Hand-over note after the visit to a loudspeaker plant

The plant glues cone rims by hand and wants a three-axis desktop glue dispensing robot: one upright syringe lays beads on work that is set on the machine's table. Similar plants should bring sales to about 300 machines a year. It is a middle-priced product.

- Travel: 400 x 400 mm in plan and 100 mm in height, at 500 mm/s in plan and 200 mm/s up and down.
- Load: work and jig together 8 kg. The vertical axis carries a tool of up to 4 kg.
- Beads lie 10 to 90 mm above the table.
- The needle returns to a taught point within 0.05 mm.
- Bench space is 800 x 800 mm, with the pendant on the machine; loose leads and oversize jigs don't count. A shelf hangs 700 mm above the bench.
- Two people lift it: 55 kg at most.
- Syringes are standard 30 cc barrels, 24.8 to 25.2 mm across, with a Luer lock. A new one must stand at the taught height without re-teaching.
- Supplies: 220 V through an IEC C14 inlet, and shop air of 4 to 6 bar in 6 mm tube.
- Points are taught with a bought pendant, 205 x 110 x 33 mm, on a nine-pin lead. It needs a resting place on the machine.
- The operator wants dispense, start/pause and stop at the front. Stop must end both motion and glue. The tool must not fall when the power fails.
- Glue drips daily and is wiped off. Spills on the machine's top must not run into the guides.
- The plant's fitter must reach the electronics and adjust the drives with hand tools.

Our works has sheet-metal, welding, machining and coating shops. Outside suppliers cast, mould, extrude, plate, make circuit boards and sell motion parts.

# The design

**What each axis has to push**

I estimate the bare table and its slide at 1.9 kg, so with 8 kg of work the fore-and-aft axis (Y) moves about 10 kg. The head, vertical slide and 4 kg tool come to about 9.7 kg on the sideways axis (X). At 60 N, 10 kg gains 6 m/s² and reaches 500 mm/s in 0.08 s, over 21 mm. The vertical axis (Z) lifts about 5.2 kg, or 51 N.

**Move the work, not the bridge**

A moving bridge would let the work stand still. But the beam core weighs 3.4 kg (2,080 mm² x 600 mm of aluminium) and the two column tubes 2.2 kg each. With the head, Y would push about 17.5 kg and gain only 3.4 m/s² at 60 N. So the bridge is fixed, the head runs along it and the table runs under it. The price is depth: a jig deeper than the 160 mm table sweeps past the rear of the machine.

Travel sets the frame. Between the columns stand 405 mm of travel with overrun, a 139 mm carriage, 20 mm of bumpers and two 18 mm beam ends: 600 mm. The base is 650 x 600 mm, and the Y cover overhangs its rear by 60 mm.

**Belts for speed in plan**

A ball screw of 10 mm lead would have to turn at 3,000 rpm for 500 mm/s, which is poor ground for a stepper. A 20-tooth pulley on a 3 mm pitch belt moves 60 mm a turn, so 500 rpm is enough. The 1.2 N m motor gives 1.2 / 0.00955 = 126 N at standstill; I count on 60 N rated and 120 N peak. With 6,400 microsteps a turn, one step is 0.009 mm.

Each strand is drawn to 120 N, so neither goes slack at peak force. That puts 240 N on the shaft, so a bracket with a 688 bearing carries its free end. X and Y share motor, pulley, idler, tensioner, anchor and clamp.

**A slide that must not fall**

A belt-hung slide would turn its pulley with 51 N x 9.55 mm = 0.49 N m, as much as a 0.5 N m brake holds. A ball screw of 12 x 10 mm turns the same weight into 51 x 10 / 2π = 0.08 N m, so that brake has a sixfold margin. It sits on the screw itself and holds even if the motor's belt breaks. The 0.55 N m motor gives 2π x 0.55 / 0.01 = 346 N before losses, of which I use 300 N at peak and 100 N rated. At 200 mm/s it turns at 1,200 rpm.

Two 12 mm miniature rails guide the slide, with two blocks on each, 36 mm apart. A 4 kg tool hangs 103 mm ahead of the plate behind them: 40 x 103 / 36 = 114 N, shared by two rails whose blocks are rated 2.84 kN.

**One low rail under a cover**

Two rails spread under the table would need two slots open to glue. One 20 mm rail needs one. With 8 kg at the table's edge it takes 80 N x 100 mm = 8 N m; over the rail's 20 mm width that is 400 N, against 10.3 kN.

The rail stands on an aluminium bed whose top lies 24 mm below the deck. On top of the deck, the same bed would raise the table by 34 mm. A 100 mm wide cover hides the slot, and a 6 mm kerb along each side keeps spills on the deck. The saddle's wings pass through the 7 mm between kerb and skirt, and cheeks outside the cover carry the table.

**A stiff bridge between thin columns**

The columns are 25 x 100 x 3 mm steel tube, thin in the direction in which X pushes. With both ends held, 120 N sways the pair by 120 x 320³ / (24 x 210,000 x 76,500) = 0.01 mm. The deck gives too, so the real figure is higher.

The X rails stand 60 mm apart on a hollow aluminium core. Even with all 9.7 kg at the needle, 162 mm ahead, each rail takes 95 x 162 / 60 = 257 N, against 11.4 kN a block. The carriage leaves the beam through slots above and below. They leave 32 mm beside it at each stop: a squeezed bumper takes up to 5 mm of that, and above the beam the head's cover stands out 2 mm more. The 25 mm left spare a finger; slots 7 mm shorter at each end would leave 18 mm, which can trap one.

**The same needle height every time**

The syringe drops through a split collar until the needle's hub seats in a conical guide. Height then depends on the needle, not on how far somebody pushed the barrel. The collar is bored 25.3 mm and closes on any barrel in the range.

**Processes for 300 a year**

Base, panels and covers are laser cut and folded from 1.5 and 2 mm steel, then powder coated. A cast base would need patterns and still need machining. The beam core uses 180 m of section a year, about 1 t, which justifies an extrusion die; milling it from solid would start from 8.3 kg. Plates that carry guides are milled from 6061-T6, with related seats and dowel holes in one set-up. Welding moves sheet, so the holes for the bed's and columns' pins are reamed afterwards in one jig. That squares X to Y. Peelable shims level the bed.

Rails, screw, bearings, belts, motors, drivers, supply, valve and pendant are bought.

**Leads, air and the stop button**

Three drivers at 2.8 A and a 1.1 A auxiliary circuit add up to 9.5 A, within the 10 A fuse and the supply's 14.6 A. The latching stop button cuts the valve and the brake at once: the syringe vents and the slide is held. Head and table have no brakes, and would coast if their drives lost power in the same instant. So the controller reads the button's own line and brakes both, which takes 0.08 s at 60 N, and a timer on the board cuts the drivers' relay 0.2 s after the button, whatever the controller does. In that time the Z motor must not push against its closed brake: at peak, its 0.48 N m and the slide's 0.08 N m would beat the brake's 0.5 N m. So the button's line also takes away the Z driver's enable at once. The head's leads and air climb inside the left column, run through the beam and arrive by a cable chain of 38 mm radius. Rubber blocks at both ends take the pull.

**Building and servicing**

The Y module is built on the bench, slid in from the rear onto its shims and pinned. The bridge is built flat, lowered until the two pins in its feet enter the deck, and bolted from below. The beam's covers, Z unit, chain, Z motor and brake follow, then tray, rear panel and front panel, and last Y cover, table, hood, syringe and pendant.

Two screws free the front panel, with the board, drivers and Y tensioner behind it. The X tensioner's lock screws are reached through holes in the beam's rear cover. Both long belts are open lengths that thread in with the pulleys in place.

**Check against the brief**

- Travel: met, 400 x 400 x 100 mm, with bumpers 2 to 2.5 mm beyond.
- Speeds: to be tested; motor torque at 500 and 1,200 rpm decides.
- Loads: 8 kg and 4 kg are within the guides' force ratings. Each X rail has one block, so the twist of a starting head is to be checked against the blocks' moment rating. The bed overhangs its last support, so a full table at the rear sags about 0.04 mm. A loaded table that hits its bumpers at full speed, with the motor still pushing 120 N, presses them 4.4 mm with about 800 N; the end blocks' fixings are to be tested for that.
- Bead height: met, the needle reaches from 7 to 107 mm above the table, for beads at 10 to 90 mm.
- Return within 0.05 mm: to be tested. The drives have no encoders, so a lost step shows only at the next homing.
- Bench space: met, 723 mm wide with the air hose at its far left, and 702 mm deep with the pendant's plug, on 800 x 800 mm. Height: met, 624 mm under a shelf at 700 mm.
- Mass: about 47.5 kg, to be weighed.
- Syringe: the barrel range fits; height after a change is to be tested, as needles vary.
- Mains, air and pendant: met, with a C14 inlet, a 6 mm air port, a 7 bar barrel and a holster on the right column.
- Controls and power failure: buttons, glue stop and held slide are met. Head and table may coast to their bumpers when the power fails. After a stop their motors brake them, over 21 mm at 60 N; how far they really run is to be tested. If the controller fails to brake them, they can run on under power for 0.2 s, or 100 mm, and then coast to their bumpers. That stays open: a risk assessment must show that the stop may rely on the controller, or X and Y need brakes of their own. A flush stop button would be hard to hit, so it has a red mushroom head, 30 mm across, on a yellow collar.
- Spills: met on the deck, up to the kerb's 6 mm. At the slot's front, thin liquid would seep under the cover's wall through a 0.3 mm seam, so a 3 mm bead of sealant that resists the glue's solvent closes it, up to the kerbs. It is renewed whenever the cover comes off. Splashes can still enter the 7 mm gap. On top of the beam the need is missed: the upper slot has no kerb, so a spill there can run onto the X guide blocks. The beam's rear cover needs a raised edge along the slot, low enough for the chain arm that passes 3 mm above it; this isn't in the model yet.
- Fitter's access: met for board, drivers, belts and supply. The supply takes its screws from below; straight through the tray, they would make the fitter tip 47.5 kg. So it stands on a carrier plate: once the board is unscrewed, two screws at the plate's front edge free it. Lifted 13 mm and moved 10 mm to the left, it clears the tray's lip and the lug at the right of the front opening, passes 5 mm under the deck's stiffeners and comes out at the front.
- Price: not costed.

design.py (build123d, millimetres) builds the pieces and their assembly, and ends with product, the parts list, where each made piece names the folder of its shop programs. Its other words: bodies: what moves as one, the first standing still; joins: how the copies of a body hold; joints: a tree, each at 0 in the pose drawn; stops: copies that meet at the end of a range; couples: gears, screws, belts and cables; cables: drawn only; order: each copy with the way it comes from, and how far; show: about six seconds of the product at work; slings: cloth or cord fast to two bodies; carries: the load of its use; yearly: how many are made in a year; spec: the ratings, loads, sizes and flows of such a product; drives: what moves each axis; tools: tool points with their payload; unit: two parts of one bought reducer or screw. Part 1 of 5:

FILE: design.py
"""Three-axis desktop glue dispensing robot, 400 x 400 x 100 mm."""

import math
from functools import cache

from build123d import *


UP, DOWN, LEFT, RIGHT, FRONT, REAR = (0, 0, 1), (0, 0, -1), (-1, 0, 0), (1, 0, 0), (0, -1, 0), (0, 1, 0)
SIDES = (-1, 1)

# Metric screws
PITCH = {3: 0.5, 4: 0.7, 5: 0.8, 6: 1.0, 8: 1.25}
CLEARANCE = {3: 3.4, 4: 4.5, 5: 5.5, 6: 6.6, 8: 9.0}
COUNTERBORE = {3: 6.0, 4: 8.0, 5: 10.0}
CAP_HEAD = {3: (5.5, 2.5), 4: (7, 3), 5: (8.5, 4), 6: (10, 5), 8: (13, 6)}  # head, key
BUTTON_HEAD = {3: (5.7, 1.65, 2), 4: (7.6, 2.2, 2.5), 5: (9.5, 2.75, 3), 6: (10.5, 3.3, 4)}  # head, height, key
LOW_HEAD = {3: (6, 0.8, 2), 4: (8, 0.9, 2.5)}  # head, height, key
SUNK_HEAD = {3: (6.72, 2), 4: (8.96, 2.5)}  # head, key
CLINCH = {3: (4.2, 6.3, 1.5), 4: (5.4, 7.9, 2), 6: (8.7, 11, 4)}  # shank, body, height
LEAD_IN = 0.4
DOWEL_SLOT, DOWEL_SEAT, DOWEL_IN = (5, 4.03), 5, 8  # slot for the second 4 mm dowel of a pair; depth of a blind seat; length pressed into a cheek

# Sheet: each gauge is bent on a radius of one thickness
ARM_T, SHELL_T, COVER_T, SEAM, WELD_GAP = 3, 2, 1.5, 0.3, 0.2
EDGE_BREAK = 0.3  # on the cut edges of shell, panels and covers, brushed or tumbled before coating; they are drawn square

# Travels, and where the axes stand
X_TRAVEL, Y_TRAVEL, Z_TRAVEL = 400, 400, 100
HEAD_X, Z_DROP, Y_MID = -26, 62, 378
NEEDLE_Y, NEEDLE_Z = 383, 205

# Base
BASE_W, BASE_D, DECK_Z, FOOT_H = 650, 600, 120, 10
CREASE_Z, SLOPE, LEG_W, WINDOW_UP = 44, 33, 30, 72
DECK_UNDER = DECK_Z - SHELL_T
SLOPE_L = (DECK_Z - CREASE_Z) / math.cos(math.radians(SLOPE))
RETURN_X, RETURN_Y = 280, 24  # inner edge of the sides' bottom flanges
SLOT_W, SLOT_Y, NOSE_W, NOSE_Y, KERB_Z = 100, 110.5, 46, 100, 126  # slot under the Y cover and the top of its kerbs
FOOT_SPOTS = [(s * 309, y) for s in SIDES for y in (80, 550)]
STIFFENER_Y, STIFFENER_H, STIFFENER_LIP, STIFFENER_NOTCH = (170, 318, 466), 58, 30, (-49, 71)
PAD_X, PAD_L, PAD_T, KEY_HOLE = (-11, 8.5), 94, 6, 14
SHIM_S, SHIM_T, PIN_FIT, PIN_L = 20, 1, 5, 16  # shims under the Y bed; pins of bed and columns
PANEL_SET, PANEL_Z = 0.5, 13.5
LUG_X, LUG_UP, LUG_W, LUG_L = 289, 35, 54, 58
HOOK_L, HOOK_UP, HOOK_LAP, HOOK_D = 510, 55, 6, 9.5
PANEL_SCREW, PANEL_LEDGE_X, PANEL_LEDGE_Y = (282, 12), 270, (4, 21)
BUTTON_X, BUTTON_UP, BUTTON_HOLE = (105, 165, 225), 36, 19.2
SOCKET_X, ROCKER_X, LOW_ROW_Z, ROCKER_CUT = 165, 225, 32.5, (19.2, 13)
DSUB_PITCH, DSUB_CUT = 25, (19, 10.5)  # nine-pin D shell, IEC 60807-3
REAR_LIP, REAR_TOP_X, REAR_TOP_Y = 20, (-291, -60, 60, 291), 589
REAR_LOW_X, REAR_LOW_Z = (-260, -130, 130, 260), 22
INLET_AT, INLET_CUT, INLET_PITCH = (250, 62), (27.5, 32), 40  # IEC 60320 C14
IO_AT, PEDAL_AT, FAN_AT, FAN_PITCH = (170, 62), (115, 62), (-85, 66), 50
AIR_IN_AT, REGULATOR_AT, GAUGE_OFF, GAUGE_D = (-275, 80), (-205, 80), 50, 40
TRAY_W, TRAY_Y, TRAY_LIPS = 586, 22.5, (11.5, 21.5)
TRAY_SCREWS = [(s * 287, y) for s in SIDES for y in (50, 310, 575)]
SUPPLY_AT, SUPPLY_PITCH = (210, 310), (50, 150)
SUPPLY_TOE, SUPPLY_TOE_SCREW, SUPPLY_HEAD_HOLE = 17, (45, -117), 9  # front edge of the supply's plate, and its screws; holes in the tray for the heads under the plate
DRIVER_X, DRIVER_Y, DRIVER_PITCH = {"X": -215, "Z": -125, "Y": -35}, 115, 112
VALVE_AT, VALVE_HOLES = (-160, 520), [(-14, -8), (14, -8)]
TRAY_EARTHS, REAR_EARTH, FRONT_EARTH = [(250, 450), (180, 480)], (295, 75), (255, 30)
SHELL_EARTH_X, SHELL_EARTHS = 292, {"inlet": 455, "rear panel": 520, "tray": 350, "front panel": 150}
BOARD_AT, BOARD_L, BOARD_W, BOARD_T, STANDOFF_L = (130, 125), 150, 100, 1.6, 10
BOARD_HOLES = [(x, s * 45) for x in (-70, 0, 70) for s in SIDES] + [(-70, 0), (70, 0)]
BOARD_PLUGS = {  # middle of each keyed header
    "Y signal": (-54, 42), "Z signal": (-36, 42), "X signal": (-18, 42), "Y power": (16, 41), "Z power": (32, 41), "X power": (48, 41),
    "supply": (66, 22), "fan": (68, -14), "valve": (68, -28), "X home": (-68, 28), "Z home": (-68, 14), "Y home": (-68, -14), "pedal": (-68, -28),
    "I/O": (-48, -42), "pendant": (-28, -42), "brake": (-11, -42), "dispense": (17, -42), "stop": (35, -42), "start": (53, -42)}

# Columns and beam
COLUMN_W, COLUMN_D, COLUMN_H, COLUMN_WALL, COLUMN_R = 25, 100, 420, 3, 4.8
COLUMN_X, COLUMN_Y = (BASE_W - COLUMN_W) / 2, BASE_D - COLUMN_D / 2
COLUMN_BOLT_Y, COLUMN_PIN_Y, COLUMN_FOOT_T, RISER_D = (-39, -20, 20, 39), 29.5, 10, 15
BEAM_H, BEAM_L = 100, BASE_W - 2 * COLUMN_W
BEAM_Z = DECK_Z + COLUMN_H - BEAM_H / 2
BEAM_BOLT, BEAM_DOWEL, DUCT_Y, DUCT_D, ACCESS_D = 39, 22, 25, 25, 12
CORE_H, CORE_FACE, CORE_BACK, CORE_WALL, CORE_BOSS = BEAM_H - 2 * COVER_T, -5, 48, 5, 16
BEAM_FRONT, BEAM_BACK, BEAM_END_T, LIP_Y, TAB_X, TAB_Y = -50, 64.5, 18, -42, 282, -20
FRONT_COVER_SCREW = (291, -28)
END_TAPER, END_TAPER_L = 0.5, 16  # a side, on the nose of each beam end
REAR_COVER_SCREWS = [(x, 25) for x in (-220, 0, 220)]
EXIT_AT, EXIT_D = (60, -12), 20
SHELF_X, SHELF_Z, SHELF_W, SHELF_UP = (-250, 30), -38, 40, 24
CHAIN_Y, CHAIN_W, CHAIN_H, CHAIN_R, CHAIN_RUN, CHAIN_PITCH = 85, 27, 15, 38, 240, 20
CHAIN_END, CHAIN_WALL, CHAIN_LAP, RELIEF_X, CHAIN_HOLES = -18, 1.5, 10, -4, [(11, -8), (11, 8)]
CHAIN_LANES = {"Z home": (-8.2, 3), "brake": (-4.2, 3), "Z motor": (0.6, 4.5), "air": (6.9, 6)}  # place and diameter of each lead
HOLSTER_Z, HOLSTER_H, HOLSTER_OUT, HOLSTER_CREASE, HOLSTER_TURN = 426, 30, 40, 5, 10
PENDANT_T, PENDANT_L, PENDANT_HEAD, PENDANT_WAIST, PENDANT_NECK = 33, 205, 110, 84, 108

# Profile rails: width, height, length, hole pitch, screw, counterbore's depth; block's height, gap, width, length, hole pitches, thread and its depth
Y_RAIL = dict(w=20, h=15.5, length=556, pitch=60, screw=5, sink=8.5, top=28, gap=6, bw=42, bl=69, along=32, across=32, thread=5, deep=7)
X_RAIL = dict(w=15, h=15, length=500, pitch=60, screw=4, sink=5.3, top=28, gap=4.3, bw=34, bl=61.4, along=26, across=26, thread=4, deep=5)
Z_RAIL = dict(w=12, h=8, length=186, pitch=25, screw=3, sink=4.5, top=13, gap=3, bw=27, bl=34.7, along=15, across=20, thread=3, deep=3.5)
X_RAIL_Z, Z_RAIL_X = 30, 32

# Belt drives of X and Y: NEMA 23 face, HTD 3M belt. Heights count from the face that carries the rails.
MOTOR_S, MOTOR_PITCH, MOTOR_PILOT, MOTOR_FLANGE = 56.4, 47.14, 38.1, 5
BELT_MOTOR_L, BELT_SHAFT_L, Z_MOTOR_L, Z_SHAFT_L, PLATE_T = 56, 36, 41, 21, 10
BELT_PITCH, BELT_W, BELT_BACK, BELT_LAND, BELT_TOOTH, TEETH = 3, 15, 0.8, 0.38, 1.15, 20
PITCH_R = TEETH * BELT_PITCH / (2 * math.pi)
PULLEY_Z, PULLEY_HUB, PULLEY_RIM, PULLEY_FACE, PULLEY_FLANGE_D = 1.5, 7.5, 1.2, 16.3, 23
BELT_Z = PULLEY_Z + PULLEY_RIM + PULLEY_FACE / 2
Y_SPAN, X_SPAN, IDLER_END = 486, 504, 37
BRACKET_H, BRACKET_ARM, BRACKET_R, BRACKET_FOOT, BRACKET_W, BRACKET_SCREW_X = 27, 20.8, 11, (14, 40.5), 16, (24.5, 34.5)
SHAFT_BEARING_D, SHAFT_BEARING_BORE = 16, 13.5  # bearing 688
TENSIONER_X, TENSIONER_W, TENSIONER_T, GUIDE_W, TAKE_UP, LOCK_X, LOCK_Y = (-19, 7), 44, 6, 12, 4, -2.5, 16.5
SPACER_L, BEARING_W, PIN_D, PIN_HEAD_D, PIN_HEAD_H, PIN_SEAT, PIN_IN = 3, 5, 6, 8, 4, 6, 15.5
ANCHOR_L, ANCHOR_TOE, ANCHOR_W, ANCHOR_BACK, ANCHOR_HEEL, ANCHOR_SCREW_X = 28, 12, 16, -6, 3.5, 4
CLAMP_T, CLAMP_H, CLAMP_SCREW_X, CLAMP_SCREW_DROP, CLAMP_TEETH, BELT_SQUEEZE = 3, 24, 9.5, 6.5, 13, 0.1
FLAG_W, FLAG_FOOT, FLAG_H, FLAG_REACH, FLAG_HOLES = 10, 18, 20, 25, (8.5, 14.5)
SENSOR_HOLES, SENSOR_WIRE = [(9.5, -3.5), (9.5, 3.5)], 11  # the lead's hole passes its plug
BUMPER_D, BUMPER_D2, BUMPER_H, BUMPER_STUD, BUMPER_L, BUMPER_PLATE = 15, 12.6, 10, 4, 10, 1.5  # two at each end of each axis

# Y axis: lengths count from the table's mid-travel
BED_Z, BED_HALF, BED_WIDE, BED_SHOULDER, BED_END = 96, 44, 66, 219, 279
Y_BELT_X, Y_MOTOR_Y, Y_ANCHOR_Y, BED_BOLT_X, BED_BOLT_Y, BED_PIN_X = 36, 190, -46, (-33, 56), 17, 18
Y_FLAG_AT, Y_DOWEL_Y, TAIL_SCREW_X, TAIL_SCREW_Y = (-29, 50), (-210, 210), 34, 240
Y_COVER_W, Y_COVER_H, Y_COVER_Y, Y_COVER_L, SKIRT_H, Y_COVER_SCREW = 100, 29, 97, 563, 16, (30, 7)
FRONT_BLOCK, FRONT_BLOCK_STUD_X, REAR_BLOCK_T, REAR_BLOCK_Y = (90, 11, 18), 39, 10, 268.5
ARCH_W, ARCH_Z, Y_BUMPER_X, Y_BUMPER_Z = 48, 125, 9, 132.5
SADDLE_W, SADDLE_L, SADDLE_T, CHEEK_T = 124, 112, 15, 10
SADDLE_Z = BED_Z + Y_RAIL["top"]
SADDLE_CORE, WING_T, KERB_GROOVE_W, KERB_GROOVE_H = 93, 8, 5, 3
TABLE_W, TABLE_D, TABLE_T, TABLE_Z, TABLE_SCREW_Y, TABLE_DOWEL_Y = 200, 160, 8, 160, 48, 24
CHEEK_X, CHEEK_H = (SADDLE_W - CHEEK_T) / 2, TABLE_Z - TABLE_T - SADDLE_Z - WING_T
JIG_SCREW_PITCH, JIG_PIN_X = (70, 30), 50  # under the work

# X axis: heights count from the beam's middle
X_MOTOR_AT, X_FLAG_AT, X_DOWEL_X, X_BUMPER_Z = (241, -1), (-40, -41), (-210, 210), 18
CARRIAGE_T, WING_W, WING_H, EAR_Z, EAR_NOTCH_W, EAR_NOTCH_Z = 8, 139, 48, (-69, 90), 66, 74
CARRIAGE_Y = COLUMN_Y + CORE_FACE - X_RAIL["top"]
BRIDGE_Z, BRIDGE_H, BRIDGE_SCREW_X = 61, 16, 18
ARM_W, ARM_Z, ARM_SCREW, HEAD_COVER_SCREW_Z = 36, 53, (7.5, 67.5), (61, 83)

# Head and Z axis
HOOD_W, HOOD_Z, HOOD_H, HOOD_R, HOOD_Y, HOOD_D = 98, 394, 230, 10, 410, 88
HOOD_PLAY = 0.5  # a side, over the plates that carry the hood
HEAD_W = HOOD_W - 2 * (COVER_T + HOOD_PLAY)
HOOD_SCREW_Z, FITTING_AT, FITTING_HOLE = (25, 85, 145), (540, 563), 12.2
HEAD_COVER_Y, AIR_GROMMET_D, LEAD_GROMMET_AT, LEAD_GROMMET_D = 590, 14, (33, 604), 22
END_PLATE_T, BRAKE_PLATE_T, END_PLATE_W, END_SCREW_X, STOP_HOLE, Z_BUMPER_AT = 6, 5.8, 92, (28, 39), 28, (31, 7)
Z_PLATE_Y, Z_PLATE_Z, Z_PLATE_H, Z_DOWEL_Z = 486, HOOD_Z + END_PLATE_T, 187, (445, 540)
BRIDGE_T = CARRIAGE_Y - CARRIAGE_T - Z_PLATE_Y - PLATE_T
SCREW_Y, SCREW_D, SCREW_LEAD, SCREW_L, JOURNAL_D = 457, 12, 10, 149.5, 8
Z_SPAN, Z_BELT_W, Z_PULLEY_Z, Z_PULLEY_FACE, BELT_WAY = 96, 9, 564, 10.3, 26
MOUNT_Z, MOUNT_T, MOUNT_W, MOUNT_SCREW_X, MOUNT_SLIDE = 569, 10, 62, 20, 2
HOUSING_Z, HOUSING_H, HOUSING_W, HOUSING_SCREW_X, RETAINER_PITCH = 542.5, 15.8, 30, 9.5, 23
SEAT_D, SEAT_BORE, SEAT_FLOOR, THRUST_W = 22, 19, 2, 7  # two bearings 708
BRAKE_D, BRAKE_L, BRAKE_PCD, BRAKE_SLEEVE, BRAKE_DISC, BRAKE_ARMATURE, BRAKE_GAP, BRAKE_HUB_D, BRAKE_HUB_L = 46, 25, 40, 5, 4, 2.5, 0.1, 10.5, 8
KEY_W, KEY_L, KEYWAY_DEPTH = 2, 8, 1.2  # DIN 6885 A
Z_CARRIAGE_Z, Z_CARRIAGE_W, Z_CARRIAGE_H, Z_BLOCK_UP, Z_BLOCK_GRIP = 450, 92, 63, (13.5, 49.5), 22
NUT_D, NUT_L, NUT_FLANGE, NUT_PCD, YOKE_W, YOKE_T = 24, 22, 8, 32, 32, 14
Z_FLAG_L, Z_FLAG_HOLES = 28, (16, 23)  # from its tip
SLIDE_W, SLIDE_T, SLIDE_Y, SLIDE_Z = 72, 8, 427, 308
SLIDE_LAP, SLIDE_SCREW_X, SLIDE_SCREW_UP, SLIDE_DOWEL_UP = 52, 31.5, (9, 46), 27.5
LEDGE_W, LEDGE_T, LEDGE_D, LEDGE_SCREW_X = 62, 10, 32, 22
HOLDER_Z, HOLDER_T, HOLDER_OFF, HOLDER_SCREW_X = 217, 8, 16, 8
HOLDER_EDGE = [(10, 0), (10.5, 25), (20, 47), (20, 117)]  # half width, height
BARREL_D, COLLAR_Z, COLLAR_W, COLLAR_H, COLLAR_SCREW_X, PINCH_X, PINCH_SEAT, SLIT = 25, 317, 50, 10, 13.5, 21, 9, 3.2
COLLAR_BORE, JAW_T, HINGE_T, HINGE_Y, RELIEF_W, PINCH_HOLE = 25.3, 2.5, 1.5, (-6, 12), 4, 4.8  # for a barrel of 24.8 to 25.2
GUIDE_Z, GUIDE_H, GUIDE_SCREW_X, GUIDE_BORE, CANNULA_D, HUB_D = 219, 6, 6, 4.5, 3, 6

# Bought units
OVERRUN, Z_OVERRUN = 2.5, 2  # from each end of the travel to its bumpers, which may then give 5
FOOT_D, FOOT_SEAT = 30, 4
BELT_SHAFT, Z_SHAFT, SHAFT_FLAT, MOTOR_LEAD_BACK, MOTOR_PLUG = 8, 6.35, 0.5, 8.4, 6
SENSOR_TAB, DRIVER_FLANGE, VALVE_H, FAN_T, INLET_FLANGE, CHAIN_FLOOR = 3, 3, 20, 25, 3, 4
JOURNAL_L, DRIVE_END_D, DRIVE_END_L, SCREW_COLLAR, LOCK_NUT_H = 19.5, 6, 39, 2.5, 5
SUPPLY_SIZE, DRIVER_SIZE, DRIVER_PLUG_X, DRIVER_PLUG_Z = (115, 215, 30), (75.5, 118, 34), 43, 22
DRIVER_PLUGS = {"signal": (-35, 32), "power": (10, 12), "motor": (35, 22)}  # middle and length
SUPPLY_TERMINALS, TERMINAL_Y, TERMINAL_Z = {"24 V": -30, "earth": 25, "neutral": 35, "live": 45}, -101, 20
BUTTON_D, BUTTON_CAP, BUTTON_RING, BUTTON_DEEP = 22, 12, 17.5, 37
STOP_HEAD, STOP_COLLAR, STOP_COLLAR_H = 30, 45, 3
JACK_POST, PLUG_L, PLUG_TAIL = 4.8, 26, 12
FITTING_L, ELBOW_IN, ELBOW_OUT, TUBE_D, PORT_DEPTH = 14.5, 10, 16, 6, 10
FERRITE_D, FERRITE_L, LEAD_D = 18, 38, 6
LEAD_PLUG = (6, 8, 22)
PENDANT_AT = (COLUMN_X + 31.5, COLUMN_Y, HOLSTER_Z + HOLSTER_H / 2 - PENDANT_NECK)
BARREL_UP, BARREL_FLANGE, CAP_TOP, BARB_FOOT, BARB_TOP, GLUE_UP = (27, 41, 138), (40, 28, 2), 149, 155, 164, 112  # heights above the needle's tip
SPEAKER_X, SPEAKER_L, SPEAKER_W, SPEAKER_H = -3, 120, 44, 32


# ---------------------------------------------------------------- features

def spots(points, way, across=None):
    """A location at each point, with z along way."""
    return [Location(Plane(origin=p, x_dir=across, z_dir=way)) for p in points]


def on(frame, places):
    return [frame * place for place in places]


def block(x0, x1, y0, y1, z0, z1, mode=Mode.ADD):
    with Locations(((x0 + x1) / 2, (y0 + y1) / 2, (z0 + z1) / 2)):
        Box(abs(x1 - x0), abs(y1 - y0), abs(z1 - z0), mode=mode)


def trim(x0, x1, y0, y1, z0, z1):
    block(x0, x1, y0, y1, z0, z1, Mode.SUBTRACT)


def boss(places, d, high):
    with Locations(*places):
        Cylinder(d / 2, high, align=(Align.CENTER, Align.CENTER, Align.MIN))


def bore(places, d, depth):
    """Holes down the z of each place."""
    with Locations(*places):
        Cylinder(d / 2, depth, align=(Align.CENTER, Align.CENTER, Align.MAX), mode=Mode.SUBTRACT)


def sink(places, d, mouth):
    with Locations(*places):
        Cone(d / 2, mouth / 2, (mouth - d) / 2, align=(Align.CENTER, Align.CENTER, Align.MAX), mode=Mode.SUBTRACT)


def seat(places, d, depth):
    """A fitting bore with its lead-in."""
    bore(places, d, depth)
    sink(places, d, d + 2 * LEAD_IN)


def slot_seat(places, depth):
    """For the second dowel of a pair: close across, and long along the x of each place, which points to the first."""
    for place in places:
        with BuildSketch(Plane(place)) as slot:
            SlotOverall(*DOWEL_SLOT)
        with BuildSketch(Plane(place)) as mouth:
            SlotOverall(*[size + 2 * LEAD_IN for size in DOWEL_SLOT])
        extrude(slot.sketch, amount=-depth, mode=Mode.SUBTRACT)
        extrude(mouth.sketch, amount=-LEAD_IN, taper=45, mode=Mode.SUBTRACT)


def tap(places, size, depth):
    """A blind thread, drilled three pitches deeper."""
    bore(places, size, depth)
    bore(places, size - PITCH[size], depth + 3 * PITCH[size])


def screw_hole(places, size, through, sunk=0):
    bore(places, CLEARANCE[size], through)
    if sunk:
        bore(places, COUNTERBORE[size], sunk)


def sunk_hole(places, size, through):
    bore(places, CLEARANCE[size], through)
    sink(places, CLEARANCE[size], SUNK_HEAD[size][0])


def window(place, length, width, radius, depth):
    extrude(place * oblong(length, width, radius), amount=depth, dir=-Plane(place).z_dir, mode=Mode.SUBTRACT)


def outline(corners):
    """A face through corners (u, v) or (u, v, radius)."""
    face = Face(Wire.make_polygon([(c[0], c[1], 0) for c in corners]))
    for c in corners:
        if len(c) > 2:
            face = face.fillet_2d(c[2], [min(face.vertices(), key=lambda v: math.dist((v.X, v.Y), c[:2]))])
    return face if face.normal_at().Z > 0 else -face


def folded(path, t, radius=None):
    """The section of a bent sheet: the metal lies left of the path."""
    points = [Vector(p) for p in path]
    ways = [(b - a).normalized() for a, b in zip(points, points[1:])]
    near, far = [], []
    for point, before, after in zip(points, ways[:1] + ways, ways + ways[-1:]):
        across = point + Vector(0, 0, 1).cross(before + after) * (t / (1 + before.dot(after)))
        turn, r = before.cross(after).Z, radius or t
        radii = [(), ()] if abs(turn) < 1e-6 else [(r + t,), (r,)] if turn > 0 else [(r,), (r + t,)]
        near.append((point.X, point.Y, *radii[0]))
        far.append((across.X, across.Y, *radii[1]))
    return outline(near + far[::-1])


def along_x(face, x0, x1, mode=Mode.ADD):
    extrude(Plane.YZ.offset(x0) * face, amount=x1 - x0, dir=RIGHT, mode=mode)


def along_y(face, y0, y1, mode=Mode.ADD):
    extrude(Plane.XZ.offset(-y0) * face, amount=y1 - y0, dir=REAR, mode=mode)


def along_z(face, z0, z1, mode=Mode.ADD):
    extrude(Plane.XY.offset(z0) * face, amount=z1 - z0, dir=UP, mode=mode)


def spin(corners, mode=Mode.ADD):
    """Revolves corners (radius, z) about z."""
    revolve(Plane.XZ * outline(corners), Axis.Z, mode=mode)


def hexagon(flats):
    return outline([(flats / math.sqrt(3) * math.cos(k * math.pi / 3), flats / math.sqrt(3) * math.sin(k * math.pi / 3)) for k in range(6)])


def oblong(length, width, radius):
    return outline([(a * length / 2, b * width / 2, radius) for a, b in ((-1, -1), (1, -1), (1, 1), (-1, 1))])


def both_halves(half):
    """An outline that is symmetric about u = 0, from its right half."""
    return outline(half + [(-c[0], *c[1:]) for c in half[::-1] if c[0]])


def slope(up, depth=0):
    """(y, z) of a point that lies up the sloped front from its crease, and depth behind it."""
    a = math.radians(SLOPE)
    return up * math.sin(a) + depth * math.cos(a), CREASE_Z + up * math.cos(a) - depth * math.sin(a)


def on_slope(pairs, depth):
    way = (0, -math.cos(math.radians(SLOPE)), math.sin(math.radians(SLOPE)))
    return spots([(x, *slope(up, depth)) for x, up in pairs], way, RIGHT)


def lifted(places, high):
    return [place * Pos(0, 0, high) for place in places]


def far_side(places, through):
    return [place * Pos(0, 0, -through) * Rot(180, 0, 0) for place in places]


def grid(along, across, z=0):
    return [Pos(a * along / 2, b * across / 2, z) for a in SIDES for b in SIDES]


def rail_holes(rail):
    count = int((rail["length"] - 12) // rail["pitch"]) + 1
    return [Pos((k - (count - 1) / 2) * rail["pitch"], 0, 0) for k in range(count)]


def frame_at(origin, x_dir, z_dir):
    return Location(Plane(origin=origin, x_dir=x_dir, z_dir=z_dir))


def each(frames, places):
    return [frame * place for frame in frames for place in places]


# ---------------------------------------------------------------- hole patterns that two pieces share

ORIGIN = [Location()]
MOTOR_HOLES = grid(MOTOR_PITCH, MOTOR_PITCH)
LOCK_HOLES = [Pos(LOCK_X, s * LOCK_Y, 0) for s in SIDES]
JACK_HOLE = frame_at((-IDLER_END, 0, -PLATE_T / 2), UP, LEFT)
BRACKET_HOLES = [Pos(x, 0, 0) for x in BRACKET_SCREW_X]
ANCHOR_HOLES = [Pos(s * ANCHOR_SCREW_X, 0, 0) for s in SIDES]
CLAMP_HOLES = [Pos(s * CLAMP_SCREW_X, 0, 0) for s in SIDES]
FLAG_SCREWS = [Pos(0, y, 0) for y in FLAG_HOLES]
SENSOR_SCREWS = [Pos(x, y, 0) for x, y in SENSOR_HOLES]
DSUB_HOLES = [Pos(s * DSUB_PITCH / 2, 0, 0) for s in SIDES]
INLET_HOLES = [Pos(s * INLET_PITCH / 2, 0, 0) for s in SIDES]

# On the base
COLUMN_BOLTS = [(s * COLUMN_X, COLUMN_Y + y) for s in SIDES for y in COLUMN_BOLT_Y]
COLUMN_PINS = [Pos(s * COLUMN_X, COLUMN_Y + s * COLUMN_PIN_Y, DECK_Z) for s in SIDES]
PANEL_SCREWS = spots([(s * PANEL_SCREW[0], PANEL_SCREW[1], PANEL_Z) for s in SIDES], DOWN)
FRONT_BLOCK_Y = Y_COVER_Y + COVER_T + FRONT_BLOCK[1] / 2
FRONT_BLOCK_STUDS = [Pos(s * FRONT_BLOCK_STUD_X, FRONT_BLOCK_Y, DECK_Z) for s in SIDES]
BUTTON_SEATS = on_slope([(x, BUTTON_UP) for x in BUTTON_X], PANEL_SET)
SOCKET_SEAT, ROCKER_SEAT = spots([(x, PANEL_SET, LOW_ROW_Z) for x in (SOCKET_X, ROCKER_X)], FRONT, RIGHT)
INLET_SEAT, IO_SEAT, PEDAL_SEAT, FAN_SEAT, AIR_IN_SEAT, REGULATOR_SEAT = spots([(x, 0, z) for x, z in (INLET_AT, IO_AT, PEDAL_AT, FAN_AT, AIR_IN_AT, REGULATOR_AT)], REAR, LEFT)
SUPPLY_SCREWS = on(Pos(*SUPPLY_AT), grid(*SUPPLY_PITCH))
SUPPLY_PLATE_SCREWS = on(Pos(*SUPPLY_AT), [Pos(s * SUPPLY_TOE_SCREW[0], SUPPLY_TOE_SCREW[1]) for s in SIDES])
DRIVER_SCREWS = [Pos(x, DRIVER_Y + s * DRIVER_PITCH / 2) for x in DRIVER_X.values() for s in SIDES]
VALVE_SCREWS = [Pos(*VALVE_AT) * Pos(x, y) for x, y in VALVE_HOLES]
BOARD_SCREWS = [Pos(*BOARD_AT) * Pos(x, y) for x, y in BOARD_HOLES]

# On the Y bed, and on the saddle
Y_DRIVE = frame_at((Y_BELT_X, Y_MOTOR_Y, 0), REAR, UP)
Y_RAIL_SEAT = frame_at((0, 0, 0), REAR, UP)
Y_DOWELS = [Pos(-Y_RAIL["w"] / 2 - 2, y, 0) for y in Y_DOWEL_Y]
Y_SENSOR_SEAT = frame_at((Y_FLAG_AT[0], Y_FLAG_AT[1] - FLAG_REACH + 3 - Y_TRAVEL / 2, 0), FRONT, UP)
BED_BOLTS = [Pos(x, y + BED_BOLT_Y - Y_MID, 0) for y in STIFFENER_Y for x in BED_BOLT_X]
BED_PINS = [Pos(BED_PIN_X, y + BED_BOLT_Y - Y_MID, 0) for y in STIFFENER_Y[::2]]
TAIL_SCREWS = [Pos(s * TAIL_SCREW_X, TAIL_SCREW_Y, 0) for s in SIDES]
REAR_BLOCK_SCREWS = [Pos(s * TAIL_SCREW_X, REAR_BLOCK_Y + REAR_BLOCK_T / 2, 0) for s in SIDES]
Y_BLOCKS = [frame_at((0, s * (Y_RAIL["bl"] + 1) / 2, 0), REAR, UP) for s in SIDES]
Y_ANCHOR_SEAT = frame_at((Y_BELT_X, Y_ANCHOR_Y, 0), REAR, UP)
Y_FLAG_SEAT = frame_at((Y_FLAG_AT[0] + COVER_T / 2, Y_FLAG_AT[1], 0), FRONT, DOWN)

# On the beam's core, and on the X carriage
X_DRIVE = frame_at((X_MOTOR_AT[0], CORE_FACE, X_MOTOR_AT[1]), RIGHT, FRONT)
X_RAIL_SEATS = [frame_at((0, CORE_FACE, s * X_RAIL_Z), RIGHT, FRONT) for s in SIDES]
X_DOWELS = spots([(x, CORE_FACE, X_RAIL_Z + X_RAIL["w"] / 2 + 2) for x in X_DOWEL_X], FRONT)
X_SENSOR_SEAT = frame_at((X_FLAG_AT[0] - FLAG_REACH + 3 - X_TRAVEL / 2, CORE_FACE, X_FLAG_AT[1]), LEFT, FRONT)
X_LOCKS = [(X_MOTOR_AT[0] - X_SPAN + LOCK_X, X_MOTOR_AT[1] + s * LOCK_Y) for s in SIDES]
CORE_BOLTS = [(y, s * BEAM_BOLT) for y in (0, BEAM_BOLT) for s in SIDES]
END_BOLTS = [(-BEAM_BOLT, s * BEAM_BOLT) for s in SIDES]
CORE_DOWELS = spots([(-BEAM_L / 2, 0, s * BEAM_DOWEL) for s in SIDES], LEFT) + spots([(BEAM_L / 2, 0, s * BEAM_DOWEL) for s in SIDES], RIGHT)
X_BUMPERS = spots([(-BEAM_END_T, CARRIAGE_Y - CARRIAGE_T / 2 - COLUMN_Y, s * X_BUMPER_Z) for s in SIDES], LEFT)
X_BLOCKS = [frame_at((0, 0, s * X_RAIL_Z), RIGHT, FRONT) for s in SIDES]
X_ANCHOR_SEAT = frame_at((0, 0, X_MOTOR_AT[1]), RIGHT, FRONT)
X_FLAG_SEAT = frame_at((X_FLAG_AT[0], 0, X_FLAG_AT[1] - COVER_T / 2), LEFT, REAR)
BRIDGE_SCREWS = [(a * BRIDGE_SCREW_X, b * BRIDGE_Z) for a in SIDES for b in SIDES]

# On the Z back plate, and on the Z carriage
Z_REACH = Z_PLATE_Y - SCREW_Y
Z_RAIL_SEATS = [frame_at((s * Z_RAIL_X, 0, Z_PLATE_H / 2), UP, FRONT) for s in SIDES]
Z_DOWELS = spots([(-Z_RAIL_X + Z_RAIL["w"] / 2 + 2, 0, z - Z_PLATE_Z) for z in Z_DOWEL_Z], FRONT)
BRIDGE_DOWELS = spots([(0, PLATE_T, BEAM_Z + s * BRIDGE_Z - Z_PLATE_Z) for s in SIDES], REAR)
HOUSING_SCREWS = spots([(s * HOUSING_SCREW_X, PLATE_T, HOUSING_Z + HOUSING_H / 2 - Z_PLATE_Z) for s in SIDES], REAR)
MOUNT_SCREWS = spots([(s * MOUNT_SCREW_X, 0, MOUNT_Z + MOUNT_T / 2 - Z_PLATE_Z) for s in SIDES], FRONT)
END_SCREWS = [Pos(s * x, Z_REACH + PLATE_T / 2, 0) for s in SIDES for x in END_SCREW_X]
Z_BUMPERS = [Pos(s * Z_BUMPER_AT[0], Z_BUMPER_AT[1], 0) for s in SIDES]
Z_SENSOR_SEAT = frame_at((0, SLIDE_Y - COVER_T / 2 - SCREW_Y, 0), RIGHT, DOWN)
BRAKE_HOLES = [Rot(0, 0, a) * Pos(BRAKE_PCD / 2, 0, 0) for a in (30, 150, 270)]
RETAINER_SCREWS = grid(RETAINER_PITCH, RETAINER_PITCH)
Z_CARRIAGE_FRONT, Z_CARRIAGE_BACK = SLIDE_Y + SLIDE_T - SCREW_Y, Z_REACH - Z_RAIL["top"]
Z_BLOCKS = [frame_at((s * Z_RAIL_X, Z_CARRIAGE_BACK, up), UP, FRONT) for s in SIDES for up in Z_BLOCK_UP]
NUT_HOLES = [Rot(0, 0, a) * Pos(NUT_PCD / 2, 0, 0) for a in (45, 135, 225, 315)]
Z_FLAG_SEAT = frame_at((0, 0, Z_CARRIAGE_Z + Z_CARRIAGE_H - SLIDE_Z), RIGHT, FRONT)
Z_FLAG_SCREWS = [Pos(0, -down, 0) for down in Z_FLAG_HOLES]
SLIDE_SCREWS = [(s * SLIDE_SCREW_X, z) for s in SIDES for z in SLIDE_SCREW_UP]
SLIDE_DOWELS = [(s * SLIDE_SCREW_X, SLIDE_DOWEL_UP) for s in SIDES]


def block_holes(rail):
    return grid(rail["along"], rail["across"])


def drive_seats(drive, span):
    """What a belt drive needs in its plate: the motor's NEMA 23 face, the bracket's threads, the tensioner's guide and lock threads, and the jack screw's hole."""
    idler = drive * Pos(-span, 0, 0)
    bore([drive], MOTOR_PILOT + 0.1, PLATE_T)
    sink(far_side([drive], PLATE_T), MOTOR_PILOT + 0.1, MOTOR_PILOT + 0.1 + 2 * LEAD_IN)
    bore(on(drive, MOTOR_HOLES), 5, PLATE_T)
    bore(on(drive, BRACKET_HOLES), 4, PLATE_T)
    window(idler * Pos(sum(TENSIONER_X) / 2, 0, 0), TENSIONER_X[1] - TENSIONER_X[0] + 2 * TAKE_UP, GUIDE_W, 3.5, PLATE_T)
    bore(on(idler, LOCK_HOLES), 4, PLATE_T)
    screw_hole([idler * JACK_HOLE], 4, IDLER_END + TENSIONER_X[0])


def sensor_seat(place, through):
    bore(on(place, SENSOR_SCREWS), 3, through)
    bore([place], SENSOR_WIRE, through)


def dsub_cutout(place, through):
    window(place, *DSUB_CUT, 2, through)
    bore(on(place, DSUB_HOLES), 3.2, through)


# ---------------------------------------------------------------- base

def make_base_shell():
    """Deck, sides and front frame in one blank; the corner seams are welded and ground."""
    half, bend, t = BASE_W / 2, 2 * SHELL_T, SHELL_T
    nose = slope(SLOPE_L)[0]
    flat_from = nose + bend * math.tan(math.radians(90 - SLOPE) / 2)
    behind = t + WELD_GAP
    with BuildPart() as front:
        along_x(folded([(flat_from + 5, DECK_Z), (nose, DECK_Z), (0, CREASE_Z), (0, FOOT_H)], t), -half, half)
        corner = outline([slope(SLOPE_L - 3, -1), slope(SLOPE_L - 3, 12), (nose + 20, DECK_Z + 1), (nose, DECK_Z + 5)])
        for s in SIDES:
            along_x(corner, s * (half - bend / 2) - bend / 2, s * (half - bend / 2) + bend / 2, Mode.SUBTRACT)
        along_x(outline([slope(WINDOW_UP, -5), slope(WINDOW_UP, 5), (10, 0), (-10, 0), (-10, CREASE_Z)]), LEG_W - half, half - LEG_W, Mode.SUBTRACT)
    with BuildPart() as shell:
        along_y(folded([(RETURN_X, FOOT_H), (half, FOOT_H), (half, DECK_Z), (-half, DECK_Z), (-half, FOOT_H), (-RETURN_X, FOOT_H)], t), behind, BASE_D)
        knee = slope(behind * math.tan(math.radians(SLOPE / 2)), behind)
        top = DECK_Z - bend - 1
        top_y = behind + (top - knee[1]) * math.tan(math.radians(SLOPE))
        along_x(outline([(0, knee[1]), (behind, knee[1]), (top_y, top), (flat_from + 1, top), (flat_from + 1, DECK_Z), (0, DECK_Z)]), -half, half, Mode.SUBTRACT)
        trim(LEG_W - half, half - LEG_W, 0, RETURN_Y, 0, CREASE_Z)
        add(front.part)
        along_z(both_halves([(NOSE_W / 2, NOSE_Y), (NOSE_W / 2, SLOT_Y), (SLOT_W / 2, SLOT_Y, 2), (SLOT_W / 2, BASE_D)]), DECK_UNDER, DECK_Z, Mode.SUBTRACT)
        screw_hole([Pos(x, y, DECK_Z) for x, y in COLUMN_BOLTS], 8, t)
        bore([Pos(x, y, FOOT_H + t) for x, y in COLUMN_BOLTS], KEY_HOLE, t)  # the column bolts pass on their driver
        seat(COLUMN_PINS, PIN_FIT, t)  # reamed after welding, in one jig with the stiffeners' pin holes
        bore([Pos(s * COLUMN_X, COLUMN_Y, DECK_Z) for s in SIDES], RISER_D, t)
        screw_hole([Pos(x, REAR_TOP_Y, DECK_Z) for x in REAR_TOP_X], 4, t)
        bore(FRONT_BLOCK_STUDS + [Pos(SHELL_EARTH_X, y, FOOT_H + t) for y in SHELL_EARTHS.values()], 4, t)
        bore([Pos(x, y, FOOT_H + t) for x, y in TRAY_SCREWS], CLINCH[4][0], t)
        bore([Pos(x, y, FOOT_H + t) for x, y in FOOT_SPOTS], CLINCH[6][0], t)
    return shell.part


def make_deck_stiffener():
    half, t, seat_z = BASE_W / 2 - SHELL_T, SHELL_T, BED_Z - PLATE_T - SHIM_T - DECK_UNDER
    left, right = STIFFENER_NOTCH
    with BuildPart() as stiffener:
        along_x(folded([(-20, -STIFFENER_H), (t, -STIFFENER_H), (t, -5)], t), -half, half)
        trim(left, right, 0, t, seat_z - 5, 0)
        for x0, x1, z in ((5 - half, left, 0), (left + 3, right - 3, seat_z), (right, half - 5, 0)):
            along_x(folded([(STIFFENER_LIP, z), (0, z), (0, z - 8)], t), x0, x1)
        screw_hole([Pos(x, BED_BOLT_Y, seat_z) for x in BED_BOLT_X], 6, t)
        bore([Pos(BED_PIN_X, BED_BOLT_Y, seat_z)], PIN_FIT, t)
    return stiffener.part


def make_kerb():
    """It lines one edge of the deck's slot: spills stay on the deck, and the gap under the cover's skirt is 7."""
    front, step = Y_COVER_Y + COVER_T + SEAM, SLOT_Y + 2
    with BuildPart() as kerb:
        along_x(outline([(front, 0), (step, 0), (step, -SHELL_T), (BASE_D, -SHELL_T), (BASE_D, KERB_Z - DECK_Z), (front, KERB_Z - DECK_Z)]), -SHELL_T / 2, SHELL_T / 2)
    return kerb.part


def make_column_pad():
    with BuildPart() as pad:
        along_z(Pos(sum(PAD_X) / 2, 0) * oblong(PAD_X[1] - PAD_X[0], PAD_L, 2), -PAD_T, 0)
        screw_hole([Pos(0, y, 0) for y in COLUMN_BOLT_Y], 8, PAD_T)
        bore(ORIGIN, RISER_D, PAD_T)
        bore([Pos(0, COLUMN_PIN_Y, 0)], PIN_FIT, PAD_T)
    return pad.part


def make_panel_lug():
    with BuildPart() as lug:
        along_z(oblong(LUG_W, LUG_L, 3), -SHELL_T, 0)
    return lug.part


def make_panel_ledge():
    """Welded into a front corner of the shell; the front panel is screwed up against it."""
    (front, back), leg, wall = PANEL_LEDGE_Y, BASE_W / 2 - LEG_W + 1, BASE_W / 2 - SHELL_T
    with BuildPart() as ledge:
        along_z(outline([(PANEL_LEDGE_X, front, 2), (leg, front), (leg, SHELL_T), (wall, SHELL_T), (wall, back), (PANEL_LEDGE_X, back, 2)]), -SHELL_T / 2, SHELL_T / 2)
        bore([Pos(*PANEL_SCREW, SHELL_T / 2)], CLINCH[4][0], SHELL_T)
    return ledge.part


def make_panel_hook():
    """It stiffens the front panel's top edge and hooks behind the shell."""
    with BuildPart() as hook:
        along_x(folded([(WINDOW_UP + HOOK_LAP - HOOK_UP, 0), (0, 0), (0, -HOOK_D)], COVER_T), -HOOK_L / 2, HOOK_L / 2)
    return hook.part


def make_front_panel():
    """Two screws under its lower edge free it; board, drivers and the Y tensioner lie behind it."""
    half, top = BASE_W / 2 - LEG_W - SEAM, WINDOW_UP - SEAM
    crease = slope(PANEL_SET * math.tan(math.radians(SLOPE / 2)), PANEL_SET)
    with BuildPart() as panel:
        along_x(folded([slope(top, PANEL_SET), crease, (PANEL_SET, PANEL_Z), (TRAY_Y - 2, PANEL_Z)], COVER_T), -half, half)
        bore(BUTTON_SEATS, BUTTON_HOLE, COVER_T)
        window(ROCKER_SEAT, *ROCKER_CUT, 0.2, COVER_T)
        dsub_cutout(SOCKET_SEAT, COVER_T)
        screw_hole(PANEL_SCREWS, 4, COVER_T)
    return panel.part


def make_rear_panel():
    half, t, low, top = BASE_W / 2 - SHELL_T - SEAM, SHELL_T, FOOT_H + SHELL_T + 0.5, DECK_UNDER - 5
    with BuildPart() as panel:
        along_y(both_halves([(half, low, 3), (half, top, 2)]), -t, 0)
        for s in SIDES:
            along_x(folded([(0, top - 5), (0, DECK_UNDER), (-REAR_LIP, DECK_UNDER)], t), *sorted((s * SLOT_W / 2, s * (BEAM_L / 2 + 1))))
        trim(2 - SLOT_W / 2, SLOT_W / 2 - 2, -t, 0, BED_Z - PLATE_T - 0.5, DECK_Z)
        bore([Pos(x, REAR_TOP_Y - BASE_D, DECK_UNDER) for x in REAR_TOP_X], CLINCH[4][0], t)
        screw_hole(spots([(x, 0, REAR_LOW_Z) for x in REAR_LOW_X], REAR), 4, t)
        window(INLET_SEAT, *INLET_CUT, 2, t)
        bore(on(INLET_SEAT, INLET_HOLES), CLINCH[3][0], t)
        bore(spots([(REAR_EARTH[0], 0, REAR_EARTH[1])], REAR), 4, t)
        dsub_cutout(IO_SEAT, t)
        bore([PEDAL_SEAT], 12.2, t)
        bore([AIR_IN_SEAT], FITTING_HOLE, t)
        bore([REGULATOR_SEAT], 20.4, t)
        bore([REGULATOR_SEAT * Pos(-GAUGE_OFF, 0, 0)], GAUGE_D + 0.6, t)
        screw_hole(on(FAN_SEAT, grid(FAN_PITCH, FAN_PITCH)), 4, t)
        for row in range(-24, 25, 6):  # fan grille
            window(FAN_SEAT * Pos(0, row, 0), round(2 * math.sqrt(28 ** 2 - row ** 2)), 3.6, 1.5, t)
    return panel.part


def make_bottom_tray():
    t, back, half = COVER_T, BASE_D - SHELL_T, RETURN_X - 3
    with BuildPart() as tray:
        along_x(folded([(TRAY_Y, TRAY_LIPS[0] - t), (TRAY_Y, -t), (back, -t), (back, TRAY_LIPS[1] - t)], t), -half, half)
        along_z(Pos(0, (TRAY_Y + back) / 2) * oblong(TRAY_W, back - TRAY_Y - 10, 3), -t, 0)
        screw_hole([Pos(x, y) for x, y in TRAY_SCREWS], 4, t)
        bore(SUPPLY_SCREWS, SUPPLY_HEAD_HOLE, t)
        bore(DRIVER_SCREWS + SUPPLY_PLATE_SCREWS, CLINCH[4][0], t)
        bore(VALVE_SCREWS + BOARD_SCREWS, CLINCH[3][0], t)
        bore([Pos(x, y) for x, y in TRAY_EARTHS], 4, t)
        bore(spots([(x, back, REAR_LOW_Z - FOOT_H) for x in REAR_LOW_X], REAR), CLINCH[4][0], t)
        for x in range(-260, 190, 10):  # air inlet
            window(Pos(x, 41), 4, 20, 1.5, t)
    return tray.part


def make_supply_plate():
    """It carries the power supply; two screws at its front edge free it, and it comes out at the front once the board is off."""
    width, length, _ = SUPPLY_SIZE
    with BuildPart() as plate:
        along_z(Pos(SUPPLY_AT[0], SUPPLY_AT[1] - SUPPLY_TOE / 2) * oblong(width, length + SUPPLY_TOE, 2), 0, COVER_T)
        screw_hole(lifted(SUPPLY_SCREWS + SUPPLY_PLATE_SCREWS, COVER_T), 4, COVER_T)
    return plate.part


def make_motion_board():
    with BuildPart() as board:
        along_z(oblong(BOARD_L, BOARD_W, 2), 0, BOARD_T)
        bore([Pos(x, y, BOARD_T) for x, y in BOARD_HOLES], 3.2, BOARD_T)
    return board.part

# ---------------------------------------------------------------- bridge

def make_column():
    """One design for both sides; the beam lies against its -x wall. It is drilled from its foot, after welding."""
    half, z = COLUMN_W / 2, BEAM_Z - DECK_Z
    bolts = [(y, z + s * BEAM_BOLT) for y in (-BEAM_BOLT, 0, BEAM_BOLT) for s in SIDES]
    jack = [(0, z + X_MOTOR_AT[1])]
    with BuildPart() as column:
        along_z(oblong(COLUMN_W, COLUMN_D, COLUMN_R), COLUMN_FOOT_T, COLUMN_H - SHELL_T)
        along_z(oblong(COLUMN_W - 2 * COLUMN_WALL, COLUMN_D - 2 * COLUMN_WALL, COLUMN_R - COLUMN_WALL), 0, COLUMN_H, Mode.SUBTRACT)
        screw_hole(spots([(-half, *p) for p in bolts], LEFT), 6, COLUMN_WALL)
        seat(spots([(-half, 0, z + s * BEAM_DOWEL) for s in SIDES], LEFT), 4, COLUMN_WALL)
        bore(spots([(-half, *p) for p in jack], LEFT), ACCESS_D, COLUMN_WALL)
        bore(spots([(half, *p) for p in bolts + jack], RIGHT), ACCESS_D, COLUMN_WALL)
        bore(spots([(-half, s * DUCT_Y, z) for s in SIDES], LEFT), DUCT_D, COLUMN_WALL)
        for s in SIDES:
            bore(spots([(0, s * COLUMN_D / 2, HOLSTER_Z - DECK_Z)], (0, s, 0)), 4, COLUMN_WALL)
    return column.part


def make_column_foot():
    """Foot and cap butt on the sawn ends, so the tube's raw bore fits nothing; both are welded all round and dressed flush."""
    with BuildPart() as foot:
        along_z(oblong(COLUMN_W, COLUMN_D, COLUMN_R), 0, COLUMN_FOOT_T)
        bore([Pos(0, y, COLUMN_FOOT_T) for y in COLUMN_BOLT_Y], 8, COLUMN_FOOT_T)
        bore([Pos(0, 0, COLUMN_FOOT_T)], RISER_D, COLUMN_FOOT_T)
        seat(far_side([Pos(0, COLUMN_PIN_Y, 0)], 0), PIN_FIT, COLUMN_FOOT_T)
    return foot.part


def make_column_cap():
    with BuildPart() as cap:
        along_z(oblong(COLUMN_W, COLUMN_D, COLUMN_R), -SHELL_T, 0)
    return cap.part


def core_section():
    """Outline and void of the beam's extrusion, as (y, z); the rear corners are filled to take the bolts."""
    h, wall, back = CORE_H / 2, CORE_H / 2 - CORE_WALL, CORE_BACK - CORE_WALL
    corner_y, corner_z = CORE_BACK - CORE_BOSS, h - CORE_BOSS
    upper = [(back, corner_z, 2), (corner_y, corner_z, 2), (corner_y, wall, 2), (CORE_FACE + PLATE_T, wall, 2)]
    return [(CORE_FACE, -h), (CORE_BACK, -h, 1), (CORE_BACK, h, 1), (CORE_FACE, h)], upper + [(y, -z, r) for y, z, r in upper[::-1]]


def make_beam_core():
    half = BEAM_L / 2
    outer, void = core_section()
    with BuildPart() as core:
        along_x(outline(outer), -half, half)
        along_x(outline(void), -half, half, Mode.SUBTRACT)
        drive_seats(X_DRIVE, X_SPAN)
        bore(each(X_RAIL_SEATS, rail_holes(X_RAIL)), X_RAIL["screw"], PLATE_T)
        seat(X_DOWELS, 4, PLATE_T)
        tap(on(X_SENSOR_SEAT, SENSOR_SCREWS), 3, 6)
        bore([X_SENSOR_SEAT * Pos(0, -4, 0)], SENSOR_WIRE, PLATE_T)
        seat(CORE_DOWELS, 4, 11)
        window(frame_at((X_MOTOR_AT[0] - 18, CORE_BACK, X_MOTOR_AT[1]), RIGHT, REAR), 130, 58, 5.5, CORE_WALL)  # for the motor and its lead
        window(frame_at((EXIT_AT[0] - 8, CORE_BACK, EXIT_AT[1]), RIGHT, REAR), 44, 26, 5.5, CORE_WALL)  # for the leads to the head
        bore(spots([(x, CORE_BACK, z) for x, z in X_LOCKS], REAR), 10.5, CORE_WALL)  # for the tensioner's lock screws
        for s in SIDES:
            tap(spots([(s * half, y, z) for y, z in CORE_BOLTS], (s, 0, 0)), 6, 15)
            bore(spots([(x, y, s * CORE_H / 2) for x, y in REAR_COVER_SCREWS], (0, 0, s)), 4, CORE_WALL)
    return core.part


def make_beam_end():
    """Its outer face lies on x = 0. The tapered nose clears the bends of the coated front cover, and leads its tabs onto their seats."""
    front, h = BEAM_FRONT + SHELL_T, BEAM_H / 2 - SHELL_T
    upper = [(CORE_FACE, h), (front + END_TAPER_L, h), (front, h - END_TAPER, 2.5)]
    with BuildPart() as end:
        along_x(outline(upper + [(y, -z, *r) for y, z, *r in upper[::-1]]), -BEAM_END_T, 0)
        bore(spots([(0, y, z) for y, z in END_BOLTS], RIGHT), 6, BEAM_END_T)
        for s in SIDES:
            tap(spots([(FRONT_COVER_SCREW[0] - BEAM_L / 2, FRONT_COVER_SCREW[1], s * h)], (0, 0, s)), 4, 8)
        bore(X_BUMPERS, 4, BEAM_END_T)
    return end.part


def make_beam_front_cover():
    half, h = BEAM_L / 2 - SEAM, BEAM_H / 2
    with BuildPart() as cover:
        along_x(folded([(TAB_Y, h), (BEAM_FRONT, h), (BEAM_FRONT, -h), (TAB_Y, -h)], SHELL_T), -half, half)
        trim(-TAB_X, TAB_X, LIP_Y, 0, -h, h)  # the carriage's way out; it runs on 32 past each stop, so that a squeezed bumper and the head's cover leave 25 for a finger (ISO 13854)
        for s in SIDES:
            screw_hole(spots([(a * FRONT_COVER_SCREW[0], FRONT_COVER_SCREW[1], s * h) for a in SIDES], (0, 0, s)), 4, SHELL_T)
    return cover.part


COVER_EDGE = CARRIAGE_Y + 1.5 - COLUMN_Y


def make_beam_rear_cover():
    half, h, t, bend = BEAM_L / 2 - SEAM, BEAM_H / 2, COVER_T, 2 * COVER_T
    with BuildPart() as cover:
        along_x(folded([(CORE_BACK + SEAM, -h), (BEAM_BACK, -h), (BEAM_BACK, h), (COVER_EDGE, h)], t), -half, half)
        for s in SIDES:
            trim(s * (TAB_X - SEAM), s * half, COVER_EDGE, TAB_Y + SEAM, 0, h)
            trim(s * (half - bend), s * half, BEAM_BACK - bend - 1, BEAM_BACK, -h, h)
        along_z(folded([(half, COLUMN_D / 2), (half, BEAM_BACK), (-half, BEAM_BACK), (-half, COLUMN_D / 2)], t), bend - h, h - bend)
        screw_hole([Pos(x, y, h) for x, y in REAR_COVER_SCREWS], 4, t)
        bore(spots([(EXIT_AT[0], BEAM_BACK, EXIT_AT[1])], REAR), EXIT_D, t)
        bore(spots([(x, BEAM_BACK, z) for x, z in X_LOCKS], REAR), 6, t)  # the key's way to the lock screws
    return cover.part


def make_beam_under_cover():
    half, tab = BEAM_L / 2 - SEAM, TAB_X - SEAM
    with BuildPart() as cover:
        along_z(both_halves([(tab, COVER_EDGE, 1), (tab, TAB_Y + SEAM), (half, TAB_Y + SEAM, 1), (half, CORE_BACK, 1)]), -COVER_T, 0)
        screw_hole([Pos(x, y) for x, y in REAR_COVER_SCREWS], 4, COVER_T)
    return cover.part


def make_chain_shelf():
    with BuildPart() as shelf:
        along_x(folded([(0, SHELF_UP), (0, -COVER_T), (SHELF_W, -COVER_T)], COVER_T), *SHELF_X)
        bore([Pos(x, CHAIN_Y - BEAM_BACK + y) for x, y in CHAIN_HOLES], CLINCH[3][0], COVER_T)
    return shelf.part


def make_holster():
    """A strap round the right column; its origin is the column's middle."""
    y, crease, out = COLUMN_D / 2 + COVER_T, COLUMN_W / 2 + HOLSTER_CREASE, COLUMN_W / 2 + HOLSTER_OUT
    narrow = y - (out - crease) * math.tan(math.radians(HOLSTER_TURN))
    with BuildPart() as holster:
        along_z(folded([(-COLUMN_W / 2, -y), (crease, -y), (out, -narrow), (out, narrow), (crease, y), (-COLUMN_W / 2, y)], COVER_T), -HOLSTER_H / 2, HOLSTER_H / 2)
        for s in SIDES:
            screw_hole(spots([(0, s * y, 0)], (0, s, 0)), 4, COVER_T)
    return holster.part


# ---------------------------------------------------------------- pieces of both belt drives

PIN_SEAT_DEPTH, PIN_RELIEF = PIN_SEAT + 0.6, PIN_SEAT + 1.6


def make_tensioner():
    """Its origin is the idler's axis on the plate's face. The pin's journal stands in a seat, so that its thread isn't bent."""
    middle, length = Pos(sum(TENSIONER_X) / 2, 0), TENSIONER_X[1] - TENSIONER_X[0]
    with BuildPart() as tensioner:
        along_z(middle * oblong(length, TENSIONER_W, 3.5), -PLATE_T - TENSIONER_T, -PLATE_T)
        along_z(middle * oblong(length, GUIDE_W - 0.1, 3.5), -PLATE_T, 0)
        bore(ORIGIN, 5, PLATE_T + TENSIONER_T)
        bore(ORIGIN, PIN_D, PIN_SEAT_DEPTH)
        for hole in lifted(LOCK_HOLES, -PLATE_T):
            window(hole, 2 * TAKE_UP + 4.6, 4.6, 2.2, TENSIONER_T)
        tap(spots([(TENSIONER_X[0], 0, -PLATE_T / 2)], LEFT), 4, 12)
    return tensioner.part


PIN_GRIP = 2 * (SPACER_L + BEARING_W)
PIN_PROFILE = [(2, -PIN_IN), (2.5, 0.5 - PIN_IN), (2.5, -PIN_RELIEF), (1.95, -PIN_RELIEF), (1.95, -PIN_SEAT), (PIN_D / 2 - 0.3, -PIN_SEAT), (PIN_D / 2 - 0.005, 0.3 - PIN_SEAT),
               (PIN_D / 2 - 0.005, PIN_GRIP), (PIN_HEAD_D / 2, PIN_GRIP), (PIN_HEAD_D / 2, PIN_GRIP + PIN_HEAD_H - 0.4), (PIN_HEAD_D / 2 - 0.4, PIN_GRIP + PIN_HEAD_H)]
PIN_SLOT = (1.2, 1.6)  # width, depth


def make_idler_pin():
    top = PIN_GRIP + PIN_HEAD_H
    with BuildPart() as pin:
        spin([(0, -PIN_IN), *PIN_PROFILE, (0, top)])
        trim(-PIN_HEAD_D, PIN_HEAD_D, -PIN_SLOT[0] / 2, PIN_SLOT[0] / 2, top - PIN_SLOT[1], top)
    return pin.part


def make_pulley_bracket():
    """It carries the end of the motor's shaft, so that the pulley runs between two bearings; it is set by the shaft, then screwed tight."""
    heel, toe = BRACKET_FOOT
    with BuildPart() as bracket:
        along_z(outline([(-BRACKET_R, -BRACKET_R, BRACKET_R - 1), (heel / 2, -BRACKET_R), (heel, -BRACKET_W / 2), (toe, -BRACKET_W / 2, 2),
                         (toe, BRACKET_W / 2, 2), (heel, BRACKET_W / 2), (heel / 2, BRACKET_R), (-BRACKET_R, BRACKET_R, BRACKET_R - 1)]), 0, BRACKET_H)
        trim(-BRACKET_R, heel, -BRACKET_R, BRACKET_R, 0, BRACKET_ARM)
        seat(far_side(ORIGIN, -BRACKET_ARM), SHAFT_BEARING_D - 0.02, BEARING_W)  # a light press fit
        bore([Pos(0, 0, BRACKET_H)], SHAFT_BEARING_BORE, BRACKET_H)
        screw_hole(lifted(BRACKET_HOLES, BRACKET_H), 4, BRACKET_H, 4.5)
    return bracket.part


SPACER_BORE = PIN_D + 0.1


def make_idler_spacer():
    with BuildPart() as spacer:
        boss(ORIGIN, PIN_HEAD_D, SPACER_L)
        bore([Pos(0, 0, SPACER_L)], SPACER_BORE, SPACER_L)
    return spacer.part


ANCHOR_DROP = X_RAIL["top"] - BELT_Z
GROOVE_W, GROOVE_DEPTH = 2.2, 1.2
GROOVE_X = [(k - CLAMP_TEETH // 2) * BELT_PITCH - ANCHOR_TOE / 2 for k in range(CLAMP_TEETH)]
CLAMP_SEAT = frame_at((0, PITCH_R + BELT_BACK - BELT_SQUEEZE + CLAMP_T, -CLAMP_SCREW_DROP), RIGHT, REAR)
